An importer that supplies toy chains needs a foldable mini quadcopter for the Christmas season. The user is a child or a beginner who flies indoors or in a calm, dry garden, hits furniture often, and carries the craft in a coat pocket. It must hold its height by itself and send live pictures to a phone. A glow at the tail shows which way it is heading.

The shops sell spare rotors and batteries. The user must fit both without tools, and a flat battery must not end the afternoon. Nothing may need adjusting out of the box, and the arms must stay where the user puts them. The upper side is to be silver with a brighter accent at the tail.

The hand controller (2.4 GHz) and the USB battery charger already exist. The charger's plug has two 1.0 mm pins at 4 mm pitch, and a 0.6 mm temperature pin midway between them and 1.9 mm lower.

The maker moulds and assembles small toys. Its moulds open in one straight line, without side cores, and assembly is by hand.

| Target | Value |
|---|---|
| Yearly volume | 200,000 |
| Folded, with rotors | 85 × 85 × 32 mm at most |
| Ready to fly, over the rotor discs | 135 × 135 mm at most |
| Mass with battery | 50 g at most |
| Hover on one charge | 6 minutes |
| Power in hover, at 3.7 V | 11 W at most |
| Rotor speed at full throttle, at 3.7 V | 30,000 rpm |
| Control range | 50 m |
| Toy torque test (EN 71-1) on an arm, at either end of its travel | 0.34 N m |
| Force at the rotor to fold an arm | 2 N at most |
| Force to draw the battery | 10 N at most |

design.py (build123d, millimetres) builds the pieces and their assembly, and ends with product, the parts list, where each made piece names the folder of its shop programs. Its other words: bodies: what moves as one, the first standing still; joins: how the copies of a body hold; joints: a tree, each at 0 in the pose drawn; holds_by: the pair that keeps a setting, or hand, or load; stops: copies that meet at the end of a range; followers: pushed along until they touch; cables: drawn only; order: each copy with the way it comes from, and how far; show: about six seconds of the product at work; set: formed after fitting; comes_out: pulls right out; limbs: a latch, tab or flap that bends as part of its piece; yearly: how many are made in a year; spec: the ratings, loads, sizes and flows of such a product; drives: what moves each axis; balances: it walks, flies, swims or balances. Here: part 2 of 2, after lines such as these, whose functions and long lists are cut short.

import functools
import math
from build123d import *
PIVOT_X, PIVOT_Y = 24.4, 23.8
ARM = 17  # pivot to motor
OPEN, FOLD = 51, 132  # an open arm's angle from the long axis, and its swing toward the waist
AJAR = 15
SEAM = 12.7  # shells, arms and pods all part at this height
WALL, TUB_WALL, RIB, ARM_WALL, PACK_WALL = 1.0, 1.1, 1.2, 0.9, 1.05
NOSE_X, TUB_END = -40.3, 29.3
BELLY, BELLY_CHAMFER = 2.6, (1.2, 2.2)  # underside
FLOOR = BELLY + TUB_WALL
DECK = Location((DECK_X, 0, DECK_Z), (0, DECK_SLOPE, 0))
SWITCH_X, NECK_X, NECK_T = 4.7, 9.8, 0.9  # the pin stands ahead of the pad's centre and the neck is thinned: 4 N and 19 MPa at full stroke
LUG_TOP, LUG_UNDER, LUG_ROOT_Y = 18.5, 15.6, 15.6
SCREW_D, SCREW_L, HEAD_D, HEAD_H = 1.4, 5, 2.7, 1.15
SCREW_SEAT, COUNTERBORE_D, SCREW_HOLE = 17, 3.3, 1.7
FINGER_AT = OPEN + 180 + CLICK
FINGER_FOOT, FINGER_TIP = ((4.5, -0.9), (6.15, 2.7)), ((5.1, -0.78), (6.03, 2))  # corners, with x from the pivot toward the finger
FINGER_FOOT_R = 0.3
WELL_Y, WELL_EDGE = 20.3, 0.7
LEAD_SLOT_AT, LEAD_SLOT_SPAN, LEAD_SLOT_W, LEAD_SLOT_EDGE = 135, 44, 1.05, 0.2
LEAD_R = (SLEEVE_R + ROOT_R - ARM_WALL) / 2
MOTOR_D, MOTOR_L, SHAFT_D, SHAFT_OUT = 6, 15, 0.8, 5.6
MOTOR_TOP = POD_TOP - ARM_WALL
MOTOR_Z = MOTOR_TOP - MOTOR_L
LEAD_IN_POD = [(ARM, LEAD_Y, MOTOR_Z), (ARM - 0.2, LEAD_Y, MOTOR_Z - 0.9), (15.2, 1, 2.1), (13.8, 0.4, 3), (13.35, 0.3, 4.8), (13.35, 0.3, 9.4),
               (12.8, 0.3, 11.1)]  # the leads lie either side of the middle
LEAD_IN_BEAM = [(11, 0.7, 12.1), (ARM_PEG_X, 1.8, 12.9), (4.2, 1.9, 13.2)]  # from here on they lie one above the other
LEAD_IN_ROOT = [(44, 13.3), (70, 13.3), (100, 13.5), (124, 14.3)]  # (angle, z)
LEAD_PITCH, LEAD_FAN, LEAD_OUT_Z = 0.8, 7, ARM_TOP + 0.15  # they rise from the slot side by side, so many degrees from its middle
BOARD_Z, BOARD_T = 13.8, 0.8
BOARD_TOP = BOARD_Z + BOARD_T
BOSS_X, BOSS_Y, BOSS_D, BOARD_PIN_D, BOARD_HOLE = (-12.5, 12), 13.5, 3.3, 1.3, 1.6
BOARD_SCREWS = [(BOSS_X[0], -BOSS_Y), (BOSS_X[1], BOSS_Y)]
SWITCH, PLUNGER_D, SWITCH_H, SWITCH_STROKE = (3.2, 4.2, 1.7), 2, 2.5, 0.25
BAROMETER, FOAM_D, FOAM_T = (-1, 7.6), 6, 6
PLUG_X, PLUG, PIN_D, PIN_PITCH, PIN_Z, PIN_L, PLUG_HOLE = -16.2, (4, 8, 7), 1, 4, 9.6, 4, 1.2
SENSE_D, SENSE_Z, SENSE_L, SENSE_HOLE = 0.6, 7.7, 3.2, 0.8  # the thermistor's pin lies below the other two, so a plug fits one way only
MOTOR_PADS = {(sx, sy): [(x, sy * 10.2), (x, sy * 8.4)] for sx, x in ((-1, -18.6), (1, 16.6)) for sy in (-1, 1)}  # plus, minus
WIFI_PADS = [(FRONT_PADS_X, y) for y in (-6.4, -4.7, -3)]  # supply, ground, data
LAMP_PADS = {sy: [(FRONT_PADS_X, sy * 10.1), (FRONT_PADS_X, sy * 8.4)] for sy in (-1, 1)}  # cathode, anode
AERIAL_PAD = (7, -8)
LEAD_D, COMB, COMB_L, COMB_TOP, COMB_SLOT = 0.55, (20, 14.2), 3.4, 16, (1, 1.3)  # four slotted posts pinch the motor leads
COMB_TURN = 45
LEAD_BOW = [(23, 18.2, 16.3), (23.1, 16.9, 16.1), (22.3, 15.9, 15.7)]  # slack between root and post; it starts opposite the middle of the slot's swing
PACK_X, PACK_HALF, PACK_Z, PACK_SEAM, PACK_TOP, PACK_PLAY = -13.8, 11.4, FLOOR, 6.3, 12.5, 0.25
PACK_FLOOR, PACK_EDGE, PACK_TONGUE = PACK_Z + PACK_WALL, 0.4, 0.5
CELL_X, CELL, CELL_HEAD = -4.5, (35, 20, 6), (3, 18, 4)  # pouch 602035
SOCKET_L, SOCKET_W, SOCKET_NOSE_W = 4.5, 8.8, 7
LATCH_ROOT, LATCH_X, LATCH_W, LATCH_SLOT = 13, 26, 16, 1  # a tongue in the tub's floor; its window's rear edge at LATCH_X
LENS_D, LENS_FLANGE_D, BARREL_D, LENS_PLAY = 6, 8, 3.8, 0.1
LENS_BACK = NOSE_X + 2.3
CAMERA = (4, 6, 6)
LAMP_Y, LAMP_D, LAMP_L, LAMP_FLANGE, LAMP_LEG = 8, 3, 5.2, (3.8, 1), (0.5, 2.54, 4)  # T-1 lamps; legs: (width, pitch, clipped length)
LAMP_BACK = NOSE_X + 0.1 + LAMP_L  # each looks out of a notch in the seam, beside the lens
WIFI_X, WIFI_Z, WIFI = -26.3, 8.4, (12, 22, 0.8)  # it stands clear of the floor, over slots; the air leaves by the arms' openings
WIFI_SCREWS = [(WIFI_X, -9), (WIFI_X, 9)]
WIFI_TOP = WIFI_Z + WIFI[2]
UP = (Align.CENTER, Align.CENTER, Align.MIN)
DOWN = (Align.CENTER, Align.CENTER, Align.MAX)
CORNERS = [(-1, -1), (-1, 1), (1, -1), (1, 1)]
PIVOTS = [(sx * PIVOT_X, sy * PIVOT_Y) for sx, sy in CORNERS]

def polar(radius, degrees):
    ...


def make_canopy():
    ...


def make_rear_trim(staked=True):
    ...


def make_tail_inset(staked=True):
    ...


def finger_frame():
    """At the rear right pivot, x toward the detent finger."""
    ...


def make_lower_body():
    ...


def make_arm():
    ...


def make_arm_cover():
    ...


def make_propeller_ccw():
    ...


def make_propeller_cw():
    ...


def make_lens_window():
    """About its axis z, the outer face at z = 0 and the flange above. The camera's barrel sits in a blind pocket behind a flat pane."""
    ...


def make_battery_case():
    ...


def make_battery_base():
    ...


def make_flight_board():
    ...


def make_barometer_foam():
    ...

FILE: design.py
# ---- Bought parts
def make_motor():
    """Can, end cap, centre tube with its magnet and two bushes; the cap's underside at z = 0."""
    r, bore = MOTOR_D / 2, SHAFT_D / 2 + 0.02
    with BuildPart() as motor:
        with BuildSketch(Plane.XZ):
            Polygon((0, 0), (r - 0.2, 0), (r, 0.2), (r, MOTOR_L - 0.3), (r - 0.3, MOTOR_L), (1.2, MOTOR_L), (1.2, MOTOR_L + 0.5), (bore, MOTOR_L + 0.5),
                    (bore, MOTOR_L - 1.2), (0.7, MOTOR_L - 1.2), (0.7, 5), (bore, 5), (bore, 3.8), (2.1, 3.8), (2.1, MOTOR_L - 1.5), (1.1, MOTOR_L - 1.5),
                    (1.1, MOTOR_L - 0.4), (r - 0.35, MOTOR_L - 0.4), (r - 0.35, 1), (0, 1), align=None)
        revolve(axis=Axis.Z)
    return motor.part


def make_motor_rotor():
    """Shaft, commutator and cup winding."""
    r, tip = SHAFT_D / 2, MOTOR_L + SHAFT_OUT
    with BuildPart() as rotor:
        with BuildSketch(Plane.XZ):
            Polygon((0, 1.05), (r, 1.05), (r, 1.3), (0.75, 1.3), (0.75, 2.9), (2.52, 2.9), (2.52, MOTOR_L - 1), (2.22, MOTOR_L - 1), (2.22, 3.7), (r, 3.7),
                    (r, tip - 0.1), (r - 0.1, tip), (0, tip), align=None)
        revolve(axis=Axis.Z)
    return rotor.part


def make_screw():
    with BuildPart() as screw:
        with BuildSketch(Plane.XZ):
            with BuildLine():
                dome = TangentArc((0, HEAD_H), (HEAD_D / 2, 0.6), tangent=(1, 0))
                Polyline(dome @ 1, (HEAD_D / 2, 0), (SCREW_D / 2, 0), (SCREW_D / 2, 1.1 - SCREW_L), (0.15, -SCREW_L), (0, -SCREW_L), dome @ 0)
            make_face()
        revolve(axis=Axis.Z)
        for plane in (Plane.XZ, Plane.YZ):  # cross recess
            with BuildSketch(plane):
                Polygon((-0.3, 0.3), (0.3, 0.3), (0.95, HEAD_H + 0.1), (-0.95, HEAD_H + 0.1), align=None)
            extrude(amount=0.2, both=True, mode=Mode.SUBTRACT)
    return screw.part


def make_switch():
    with BuildPart() as switch:
        Box(*SWITCH, align=UP)
        with Locations((0, 0, SWITCH[2])):
            Hole(PLUNGER_D / 2 + 0.03, 0.6 + SWITCH_STROKE)
    return switch.part


def make_switch_plunger():
    with BuildPart() as plunger:
        with Locations((0, 0, SWITCH_H)):
            Cylinder(PLUNGER_D / 2, SWITCH_H - SWITCH[2] + 0.6, align=DOWN)
    return plunger.part


def make_battery_plug():
    """It hangs under the board, whose underside is z = 0."""
    with BuildPart() as plug:
        Box(*PLUG, align=DOWN)
        with GridLocations(0, PIN_PITCH, 1, 2):
            Cylinder(PIN_D / 2, BOARD_T + 0.8, align=UP)
        with BuildSketch(Plane.YZ):
            with Locations(*((s * PIN_PITCH / 2, PIN_Z - BOARD_Z) for s in (-1, 1))):
                Circle(PIN_D / 2)
        extrude(amount=PLUG[0] / 2 + PIN_L)
        chamfer(plug.edges().group_by(Axis.X)[-1], 0.3)
        Cylinder(SENSE_D / 2, BOARD_T + 0.8, align=UP)
        with Locations(Plane((0, 0, SENSE_Z - BOARD_Z), z_dir=(1, 0, 0))):
            Cylinder(SENSE_D / 2, PLUG[0] / 2 + SENSE_L, align=UP)
    return plug.part


def make_battery_socket():
    """Its mouth at x = 0, standing on z = 0."""
    with BuildPart() as socket:
        with Locations((PACK_WALL + 0.3, 0, 0)):
            Box(SOCKET_L - PACK_WALL - 0.3, SOCKET_W, PACK_TOP - PACK_WALL - PACK_FLOOR - 0.3, align=(Align.MIN, Align.CENTER, Align.MIN))
        with Locations((0, 0, PACK_SEAM + 0.1 - PACK_FLOOR)):
            Box(2, SOCKET_NOSE_W, PACK_TOP - PACK_WALL - PACK_SEAM - 0.5, align=(Align.MIN, Align.CENTER, Align.MIN))
        with Locations(*(Plane((0, s * PIN_PITCH / 2, PIN_Z - PACK_FLOOR), z_dir=(-1, 0, 0)) for s in (-1, 1))):
            CounterSinkHole(PIN_D / 2 + 0.02, PIN_D / 2 + 0.4, PIN_L + 0.2, 60)
        with Locations(Plane((0, 0, SENSE_Z - PACK_FLOOR), z_dir=(-1, 0, 0))):
            CounterSinkHole(SENSE_D / 2 + 0.02, SENSE_D / 2 + 0.4, SENSE_L + 0.2, 60)
    return socket.part


def make_cell():
    """The pouch from x = 0, with its taped protection board ahead of it."""
    with BuildPart() as cell:
        Box(*CELL, align=(Align.MIN, Align.CENTER, Align.MIN))
        fillet(cell.edges().filter_by(Axis.X), 1.2)
        with Locations((0, 0, CELL[2] / 2)):
            Box(*CELL_HEAD, align=(Align.MAX, Align.CENTER, Align.CENTER))
    return cell.part


def make_camera():
    """Its front face at x = 0, the lens toward -x."""
    with BuildPart() as camera:
        Box(*CAMERA, align=(Align.MIN, Align.CENTER, Align.CENTER))
        with BuildSketch(Plane.YZ):
            Circle(BARREL_D / 2)
        extrude(amount=-1)
        with Locations(Plane((-1, 0, 0), z_dir=(-1, 0, 0))):  # the lens's aperture
            CounterSinkHole(0.6, 1.4, 3, 120)
    return camera.part


def make_nose_lamp():
    """The flange's back on z = 0, the dome above."""
    width, pitch, length = LAMP_LEG
    with BuildPart() as lamp:
        with BuildSketch(Plane.XZ):
            with BuildLine():
                dome = CenterArc((0, LAMP_L - LAMP_D / 2), LAMP_D / 2, 0, 90)
                Polyline(dome @ 1, (0, 0), (LAMP_FLANGE[0] / 2, 0), (LAMP_FLANGE[0] / 2, LAMP_FLANGE[1]), (LAMP_D / 2, LAMP_FLANGE[1]), dome @ 0)
            make_face()
        revolve(axis=Axis.Z)
        with GridLocations(pitch, 0, 2, 1):
            Box(width, width, length, align=DOWN)
    return lamp.part


def make_wifi_board():
    with BuildPart() as module:
        Box(*WIFI, align=UP)
        with Locations(*((x - WIFI_X, y, WIFI[2]) for x, y in WIFI_SCREWS)):
            Hole(BOARD_HOLE / 2)
        with Locations((1.5, 2.5, WIFI[2])):  # shield can
            Box(8, 9, 1.6, align=UP)
        with Locations((-4.4, 0, WIFI[2])):  # socket of the camera's flat lead
            Box(2.6, 8, 1.2, align=UP)
    return module.part


# ---- Places
SIDES = dict(zip(CORNERS, ("front left", "front right", "rear left", "rear right")))
SWUNG = {corner: AJAR * (corner == (1, -1)) for corner in CORNERS}
BLADES_AT = dict(zip(CORNERS, (136, 173, 47, 128)))


def arm_place(corner):
    sx, sy = corner
    way = polar(1, OPEN + SWUNG[corner])
    return Location((sx * PIVOT_X, sy * PIVOT_Y, 0), (0, 0, math.degrees(math.atan2(sy * way.Y, sx * way.X))))


def rotor_place(corner, z=0.0):
    return Location((arm_place(corner) * Location((ARM, 0, z))).position, (0, 0, BLADES_AT[corner]))


if __name__ == "__main__":
    arm, cover, motor, rotor, screw = make_arm(), make_arm_cover(), make_motor(), make_motor_rotor(), make_screw()
    clockwise, anticlockwise, lamp = make_propeller_cw(), make_propeller_ccw(), make_nose_lamp()
    assembly = Compound(children=[
        Location() * make_lower_body(),  # Lower body-1
        Location() * make_canopy(),  # Canopy-1
        DECK * make_rear_trim(),  # Rear trim-1
        DECK * make_tail_inset(),  # Tail inset-1
        *[arm_place(c) * arm for c in CORNERS],  # Arm
        *[arm_place(c) * cover for c in CORNERS],  # Arm cover
        *[rotor_place(c, MOTOR_Z) * motor for c in CORNERS],  # Motor
        *[rotor_place(c, MOTOR_Z) * rotor for c in CORNERS],  # Motor rotor
        *[rotor_place(c) * clockwise for c in CORNERS if c[0] == c[1]],  # Propeller CW
        *[rotor_place(c) * anticlockwise for c in CORNERS if c[0] != c[1]],  # Propeller CCW
        *[Location((x, y, SCREW_SEAT), (0, 0, 15)) * screw for x, y in PIVOTS],  # Pivot screw
        Location((0, 0, BOARD_Z)) * make_flight_board(),  # Flight board-1
        *[Location((x, y, z)) * screw for spots, z in ((BOARD_SCREWS, BOARD_TOP), (WIFI_SCREWS, WIFI_TOP)) for x, y in spots],  # Board screw
        Location((SWITCH_X, 0, BOARD_TOP)) * make_switch(),  # Tactile switch-1
        Location((SWITCH_X, 0, BOARD_TOP)) * make_switch_plunger(),  # Switch plunger-1
        Location((*BAROMETER, BOARD_TOP)) * make_barometer_foam(),  # Barometer foam-1
        Location((PLUG_X, 0, BOARD_Z)) * make_battery_plug(),  # Battery plug-1
        Location() * make_battery_base(),  # Battery base-1
        Location() * make_battery_case(),  # Battery case-1
        Location((CELL_X, 0, PACK_FLOOR)) * make_cell(),  # Cell-1
        Location((PACK_X, 0, PACK_FLOOR)) * make_battery_socket(),  # Battery socket-1
        Location((NOSE_X, 0, SEAM), (0, 90, 0)) * make_lens_window(),  # Lens window-1
        Location((LENS_BACK, 0, SEAM)) * make_camera(),  # Camera-1
        Location((WIFI_X, 0, WIFI_Z)) * make_wifi_board(),  # Wi-Fi board-1
        *[Location((LAMP_BACK, s * LAMP_Y, SEAM), (0, -90, 90)) * lamp for s in (-1, 1)],  # Nose lamp
    ])


def cable(d, finish, *runs):
    """A cable through runs of (body, points); at each point it heads from the one before to the one after."""
    through = []
    for body, points in runs:
        points = [Vector(p) for p in points]
        ways = [Vector(), *((b - a).normalized() for a, b in zip(points, points[1:])), Vector()]
        through += [[body, [round(v, 2) for v in p], [round(v, 2) for v in (ways[k] + ways[k + 1]).normalized()]] for k, p in enumerate(points)]
    return {"d": d, "finish": finish + " plastic", "through": through}


def motor_lead(corner, pole):
    """From the end cap round the peg, up the duct, along the beam, past the sleeve, up through the slot, round a slack bow and through the comb to the board"""
    sx, sy = corner
    side = 1 - 2 * pole
    above = Vector(0, 0, side * LEAD_PITCH / 2)
    in_arm = [*(Vector(x, side * y, z) for x, y, z in LEAD_IN_POD), *(Vector(p) + above for p in LEAD_IN_BEAM),
              *(polar(LEAD_R, angle) + (0, 0, z) + above for angle, z in LEAD_IN_ROOT), polar(LEAD_R, LEAD_SLOT_AT - side * LEAD_FAN) + (0, 0, LEAD_OUT_Z)]
    grip = Vector(*COMB, COMB_TOP - COMB_SLOT[1] / 2) + polar(side * COMB_SLOT[0] / 4, COMB_TURN + 90)
    in_body = [*(Vector(p) + above for p in LEAD_BOW), *(grip + polar(along, COMB_TURN) for along in (RIB, 0, -RIB))]
    pad = Vector(*MOTOR_PADS[corner][pole], BOARD_TOP)
    colours = ("red", "blue") if sx == sy else ("white", "black")
    return cable(LEAD_D, colours[pole], (f"{SIDES[corner]} arm", [(arm_place(corner) * Location((p.X, sx * sy * p.Y, p.Z))).position for p in in_arm]),
                 ("frame", [*((sx * p.X, sy * p.Y, p.Z) for p in in_body), pad + (0.4 * sx, 1.7 * sy, 1.75), pad + (0, 0.5 * sy, 1.2), pad]))


def front_lead(colour, pad, *onward):
    """From a pad at the flight board's front edge, over that edge and on"""
    x, y = pad
    return cable(LEAD_D, colour, ("frame", [(x, y, BOARD_TOP), (x - 0.6, y, BOARD_TOP + 1.5), (x - 2.1, y, BOARD_TOP + 2.1), (x - 3.6, y, BOARD_TOP + 1.5), *onward]))


def pack_lead(d, colour, side, z):
    """From the cell's protection board round the partition to the socket"""
    return cable(d, colour, ("pack", [(CELL_X - CELL_HEAD[0] - q.X, side * (SOCKET_W / 2 + q.Y), z) for q in (polar(3.2, a) for a in (90, 85, 65, 45, 25, 5, 0))]))


def detent(corner):
    sx, sy = corner
    (x0, y0), (x1, y1) = FINGER_FOOT
    foot = (finger_frame() * Location(((x0 + x1) / 2, (y0 + y1) / 2, FLOOR + 2.5 * FINGER_FOOT_R))).position
    way = polar(1, FINGER_AT)
    xs, ys = sorted((sx * 20.7, sx * 24.8)), sorted((sy * 17.05, sy * (WELL_Y - 0.08)))
    return {"name": f"{SIDES[corner]} detent", "of": "Lower body-1", "box": [[xs[0], ys[0], foot.Z], [xs[1], ys[1], LUG_UNDER]],
            "at": [sx * foot.X, sy * foot.Y, foot.Z], "axis": [-sy * way.Y, sx * way.X, 0], "range": [0, 4.6]}


NUMBER = {corner: k + 1 for k, corner in enumerate(CORNERS)}
PROPELLER = dict(zip(CORNERS, ("Propeller CW-1", "Propeller CCW-1", "Propeller CCW-2", "Propeller CW-2")))
STOWED = {c: (BLADES_AT[c] - 40 * c[1]) * c[0] * c[1] % 180 for c in CORNERS}  # the blades turned parallel, to fold
RPM = 30000  # where motor and propeller balance at 3.7 V: 0.75 mN m, 1.1 A and 18 gf each; it hovers at 22000
MOTOR = "coreless brushed motor 6 x 15, 3.7 V, 50000 rpm, 0.8 shaft"
TACTILE = "tactile switch PTS810 4.2 x 3.2 x 2.5, 1.6 N"
product = {
    "name": "Foldable mini quadcopter, toy camera drone",
    "yearly": 200000,
    "pieces": {
        "Lower body": {"folder": "lower_body", "material": "ABS", "finish": "#2b2b2d plastic"},
        "Canopy": {"folder": "canopy", "material": "ABS", "finish": "#b4b4b6 paint"},
        "Rear trim": {"folder": "rear_trim", "material": "ABS", "finish": "#e6e6e8 paint", "set": True},
        "Tail inset": {"folder": "tail_inset", "material": "PC", "finish": "#3c3c3e plastic", "set": True},
        "Arm": {"folder": "arm", "material": "PA6", "finish": "#2b2b2d plastic"},
        "Arm cover": {"folder": "arm_cover", "material": "PA6", "finish": "#2b2b2d plastic"},
        "Propeller CW": {"folder": "propeller_cw", "material": "PP", "finish": "#363638 plastic"},
        "Propeller CCW": {"folder": "propeller_ccw", "material": "PP", "finish": "#363638 plastic"},
        "Battery base": {"folder": "battery_base", "material": "ABS", "finish": "#2b2b2d plastic"},
        "Battery case": {"folder": "battery_case", "material": "ABS", "finish": "#2b2b2d plastic"},
        "Lens window": {"folder": "lens_window", "material": "PC", "finish": "clear"},
        "Flight board": {"folder": "flight_board", "material": "FR4"},
        "Barometer foam": {"folder": "barometer_foam", "material": "foam", "finish": "black foam"},
        "Motor": {"bought": MOTOR, "material": "steel", "finish": "nickel", "grams": 1.5},  # two are bought for each hand of turning
        "Motor rotor": {"bought": MOTOR, "material": "steel", "finish": "steel", "grams": 0.3},
        "Pivot screw": {"bought": "TAPPING 1.4x5", "finish": "nickel"},
        "Board screw": {"bought": "TAPPING 1.4x5", "finish": "nickel"},
        "Tactile switch": {"bought": TACTILE, "finish": "steel", "grams": 0.04},
        "Switch plunger": {"bought": TACTILE, "finish": "black plastic", "grams": 0.01},
        "Battery plug": {"bought": "keyed 3-pin right-angle battery plug, 4 mm pitch, 9 A", "material": "PA6", "finish": "white plastic", "grams": 0.3},
        # the pack is charged out of the craft, through this socket and its thermistor's pole, by the set's USB charger: like the hand controller, an accessory
        "Battery socket": {"bought": "keyed 3-pin battery socket, 4 mm pitch, 9 A", "material": "PA6", "finish": "white plastic", "grams": 0.3},
        "Cell": {"bought": "lithium polymer battery cell 602035 3.7 V 0.3 Ah 25C with protection board and thermistor", "finish": "aluminium", "grams": 8},
        "Camera": {"bought": "camera module 2 MP, 6 x 6, with flat lead", "finish": "black plastic", "grams": 0.4},
        "Nose lamp": {"bought": "LED 3", "finish": "clear"},
        "Wi-Fi board": {"bought": "Wi-Fi video transmitter circuit board 2.4 GHz, 3.7 V 0.7 W", "material": "FR4", "finish": "#1d5c35 plastic", "grams": 1.6},
    },
    "balances": True,
    "bodies": {
        "frame": ["Lower body-1"],
        **{f"{SIDES[c]} arm": [f"Arm-{n}", f"Arm cover-{n}", f"Motor-{n}"] for c, n in NUMBER.items()},
        **{f"{SIDES[c]} propeller": [f"Motor rotor-{n}", PROPELLER[c]] for c, n in NUMBER.items()},
        "pack": ["Battery base-1", "Battery case-1", "Cell-1", "Battery socket-1"],
        "plunger": ["Switch plunger-1"],
    },
    "joins": [
        ["Rear trim-1", "Canopy-1", "stake"], ["Tail inset-1", "Canopy-1", "stake"],
        *([f"Motor-{n}", f"Arm-{n}", "press"] for n in NUMBER.values()),
        *([f"Arm cover-{n}", f"Arm-{n}", "snap"] for n in NUMBER.values()),
        *([PROPELLER[c], f"Motor rotor-{n}", "press"] for c, n in NUMBER.items()),
        ["Tactile switch-1", "Flight board-1", "solder"], ["Battery plug-1", "Flight board-1", "solder"], ["Barometer foam-1", "Canopy-1", "press"],
        ["Nose lamp-1", "Lower body-1", "glue"], ["Nose lamp-2", "Lower body-1", "glue"],
        # double-sided tape, whose thickness isn't drawn
        ["Camera-1", "Lower body-1", "glue"], ["Cell-1", "Battery base-1", "glue"],
        ["Battery case-1", "Battery base-1", "weld"],  # ultrasonic; the tongue is drawn as melted, without its energy director
    ],
    "joints": [
        # the detent holds an arm open or folded, and its nose brakes it in between
        *({"name": f"{SIDES[c]} fold", "type": "hinge", "on": "frame", "moves": f"{SIDES[c]} arm", "at": [c[0] * PIVOT_X, c[1] * PIVOT_Y, SEAM], "axis": [0, 0, c[0] * c[1]],
           "range": [-SWUNG[c], FOLD - SWUNG[c]], "holds_by": [f"Arm-{n}", f"{SIDES[c]} detent"]} for c, n in NUMBER.items()),
        *({"name": f"{SIDES[c]} rotor", "type": "hinge", "on": f"{SIDES[c]} arm", "moves": f"{SIDES[c]} propeller", "at": list(rotor_place(c, MOTOR_TOP).position),
           "axis": [0, 0, -c[0] * c[1]]} for c in CORNERS),
        {"name": "battery", "type": "slide", "on": "frame", "moves": "pack", "at": [0, 0, PACK_SEAM], "axis": [1, 0, 0], "range": [0, 50], "comes_out": True,
         "holds_by": ["Battery base-1", "battery latch"]},
        {"name": "switch", "type": "slide", "on": "frame", "moves": "plunger", "at": [SWITCH_X, 0, BOARD_TOP + SWITCH_H], "axis": [0, 0, -1], "range": [0, SWITCH_STROKE],
         "holds_by": ["Switch plunger-1", "Tactile switch-1"]},
    ],
    "stops": [
        *({"joint": f"{SIDES[c]} fold", "at": end - SWUNG[c], "between": [f"Arm cover-{n}", "Lower body-1"]} for c, n in NUMBER.items() for end in (0, FOLD)),
        {"joint": "battery", "at": 0, "between": ["Battery base-1", "Lower body-1"]},
    ],
    "limbs": [
        *(detent(c) for c in CORNERS),
        {"name": "battery latch", "of": "Lower body-1", "box": [[LATCH_ROOT, -LATCH_W / 2 - 0.5, BELLY - 0.1], [TUB_END + 0.1, LATCH_W / 2 + 0.5, FLOOR + 1]],
         "at": [LATCH_ROOT, 0, FLOOR - TUB_WALL / 2], "axis": [0, 1, 0], "range": [0, 5.5]},
    ],
    "followers": [
        # each finger is drawn as moulded, its preload into the ridge that it presses on
        *({"joint": f"{SIDES[c]} detent", "between": [f"{SIDES[c]} detent", f"Arm-{n}"], "toward": -1} for c, n in NUMBER.items()),
        {"joint": "battery latch", "between": ["battery latch", "Battery base-1"], "toward": -1},
    ],
    "drives": [{"joint": f"{SIDES[c]} rotor", "by": [f"Motor-{n}", f"Motor rotor-{n}"], "rated": 0.0006, "peak": 0.001, "speed": RPM * 6} for c, n in NUMBER.items()],
    # Rails: VBAT 3.7 V from the cell (7.5 A) through its protection board, socket and plug J1 (9 A) and a 2 milliohm shunt: 2.8 A in hover, 4.7 A at full speed;
    #        +3V0 from the regulator U5, 45 mA, for the processor, receiver, motion sensor, barometer and tail lamp;
    #        VWIFI 3.7 V from VBAT through the switch Q5, 0.2 A, for the Wi-Fi board, the current amplifier and the thermistor's pull-up; it is dead while the craft is off.
    # Motors: 1.35 ohm each, on VBAT and a low-side MOSFET Q1 to Q4 (5 A) with a freewheel diode; two leads to M1 to M4. A blocked one would draw 2.75 A, four 11 A.
    #         The processor reads the shunt through U6 every millisecond. It ramps the start so that each motor stays under 1.5 A (the drives' peak) and the pack
    #         under 7.3 A, and stops all four when the current stands 0.6 A over what the throttles ask for 0.2 s: a blocked propeller warms its motor by 3 K.
    # Thermistor: 10 k on the third pole of J1, read by the processor against the cell's voltage; it lands on a hot cell.
    # Wi-Fi board: VWIFI, ground and a data line, three leads to J2; Q5 opens after 2 minutes with the rotors still, and closes before they start.
    # Camera: flat lead to the Wi-Fi board. Nose lamps: VBAT through a resistor each, 5 mA, two leads each to D5 and D6. The tail lamp D7 lies on the board.
    # The gyro and barometer lie on the board. The button SW1 wakes the processor, and a long press cuts all four motors. No brake or encoder.
    "cables": [
        *(motor_lead(c, pole) for c in CORNERS for pole in (0, 1)),
        pack_lead(1, "red", 1, PIN_Z - 0.6), pack_lead(1, "black", -1, PIN_Z - 0.6), pack_lead(LEAD_D, "yellow", 1, SENSE_Z + 0.2),
        *(front_lead(colour, (x, y), (x - 4.2, y, BOARD_TOP), (x - 3.8, y, 12), (x - 3.4, y, WIFI_TOP + 1.5), (x - 3.4, y, WIFI_TOP)) for colour, (x, y) in zip(("red", "black", "yellow"), WIFI_PADS)),
        *(front_lead(colour, pad, (pad[0] - 5.2, pad[1], SEAM + 1.5), (LAMP_BACK + LAMP_LEG[2] + 1.6, s * (LAMP_Y + leg), SEAM + 0.2), (LAMP_BACK + LAMP_LEG[2], s * (LAMP_Y + leg), SEAM))
          for s, pads in LAMP_PADS.items() for colour, pad, leg in zip(("black", "red"), pads, (LAMP_LEG[1] / 2, -LAMP_LEG[1] / 2))),
        cable(0.3, "orange", ("frame", [(LENS_BACK + CAMERA[0], 0, 14.2), (-32.6, 0, 14.1), (-31.2, 0, 13.3), (-30.7, 0, 11.8), (-30.7, 0, WIFI_TOP + 1.2)])),
        cable(0.6, "white", ("frame", [(*AERIAL_PAD, BOARD_TOP), (*AERIAL_PAD, 16), (AERIAL_PAD[0] - 1, -8, 18.3), (2, -8, 19.4), (-10, -6.5, 19.8), (-20, -5, 19.8)])),  # 31 mm aerial
    ],
    # Leads are laid before each cover closes, pressed into their posts with the arms open, and soldered from above before the canopy goes on; the steps name only pieces
    "order": [
        {"put": ["Lower body-1"]},
        *(step for n in NUMBER.values() for step in (
            {"group": f"arm {n}", "steps": [{"put": [f"Arm-{n}"]}, {"put": [f"Motor-{n}", f"Motor rotor-{n}"], "from": [0, 0, -1], "travel": 16},
                                           {"put": [f"Arm cover-{n}"], "from": [0, 0, -1], "travel": 16}]},
            {"put": [f"@arm {n}"], "from": [0, 0, 1], "travel": 20})),
        {"put": ["Wi-Fi board-1"], "from": [0, 0, 1], "travel": 15},
        {"put": ["Board screw-3", "Board screw-4"], "from": [0, 0, 1], "travel": 12},
        {"put": ["Nose lamp-1", "Nose lamp-2"], "from": [0, 0, 1], "travel": 8},
        {"group": "eye", "steps": [{"put": ["Lens window-1"]}, {"put": ["Camera-1"], "from": [1, 0, 0], "travel": 5}]},
        {"put": ["@eye"], "from": [0, 0, 1], "travel": 12},
        {"group": "board", "steps": [{"put": ["Flight board-1"]}, {"put": ["Tactile switch-1", "Switch plunger-1"], "from": [0, 0, 1], "travel": 5},
                                     {"put": ["Battery plug-1"], "from": [0, 0, -1], "travel": 5}]},
        {"put": ["@board"], "from": [0, 0, 1], "travel": 15},
        {"put": ["Board screw-1", "Board screw-2"], "from": [0, 0, 1], "travel": 12},
        {"group": "top", "steps": [{"put": ["Canopy-1"]}, {"put": ["Tail inset-1"], "from": [0, 0, 1], "travel": 8}, {"put": ["Rear trim-1"], "from": [0, 0, 1], "travel": 8},
                                   {"put": ["Barometer foam-1"], "from": [0, 0, -1], "travel": 10}]},
        {"put": ["@top"], "from": [0, 0, 1], "travel": 16},
        {"put": [f"Pivot screw-{n}" for n in NUMBER.values()], "from": [0, 0, 1], "travel": 12},
        {"group": "pack", "steps": [{"put": ["Battery base-1"]}, {"put": ["Cell-1", "Battery socket-1"], "from": [0, 0, 1], "travel": 10},
                                    {"put": ["Battery case-1"], "from": [0, 0, 1], "travel": 10}]},
        {"put": ["@pack"], "from": [1, 0, 0], "travel": 52},
        {"put": list(PROPELLER.values()), "from": [0, 0, 1], "travel": 8},
    ],
    "show": [
        {"move": {f"{SIDES[c]} rotor": STOWED[c] for c in CORNERS}, "seconds": 0.4},
        {"move": {f"{SIDES[c]} {joint}": FOLD - SWUNG[c] + start for c in CORNERS for joint, start in (("fold", 0), ("rotor", STOWED[c]))}, "seconds": 1.3},
        {"move": {f"{SIDES[c]} {joint}": start - SWUNG[c] for c in CORNERS for joint, start in (("fold", 0), ("rotor", STOWED[c]))}, "seconds": 1.3},
        {"move": {"switch": SWITCH_STROKE}, "seconds": 0.3},
        {"move": {"switch": 0}, "light": True, "seconds": 0.3},
        {"move": {f"{SIDES[c]} rotor": 2880 for c in CORNERS}, "seconds": 2.8, "steady": True},
    ],
    "spec": {"grams": 36, "volts": 3.7, "watts": 11, "run_hours": 0.1, "use": "toy", "rpm": RPM,
             "loads": [{"joint": f"{SIDES[c]} fold", "newton_metres": 0.34} for c in CORNERS]},  # the torque test of EN 71-1, put on the pod against a stop; here on the joint
}
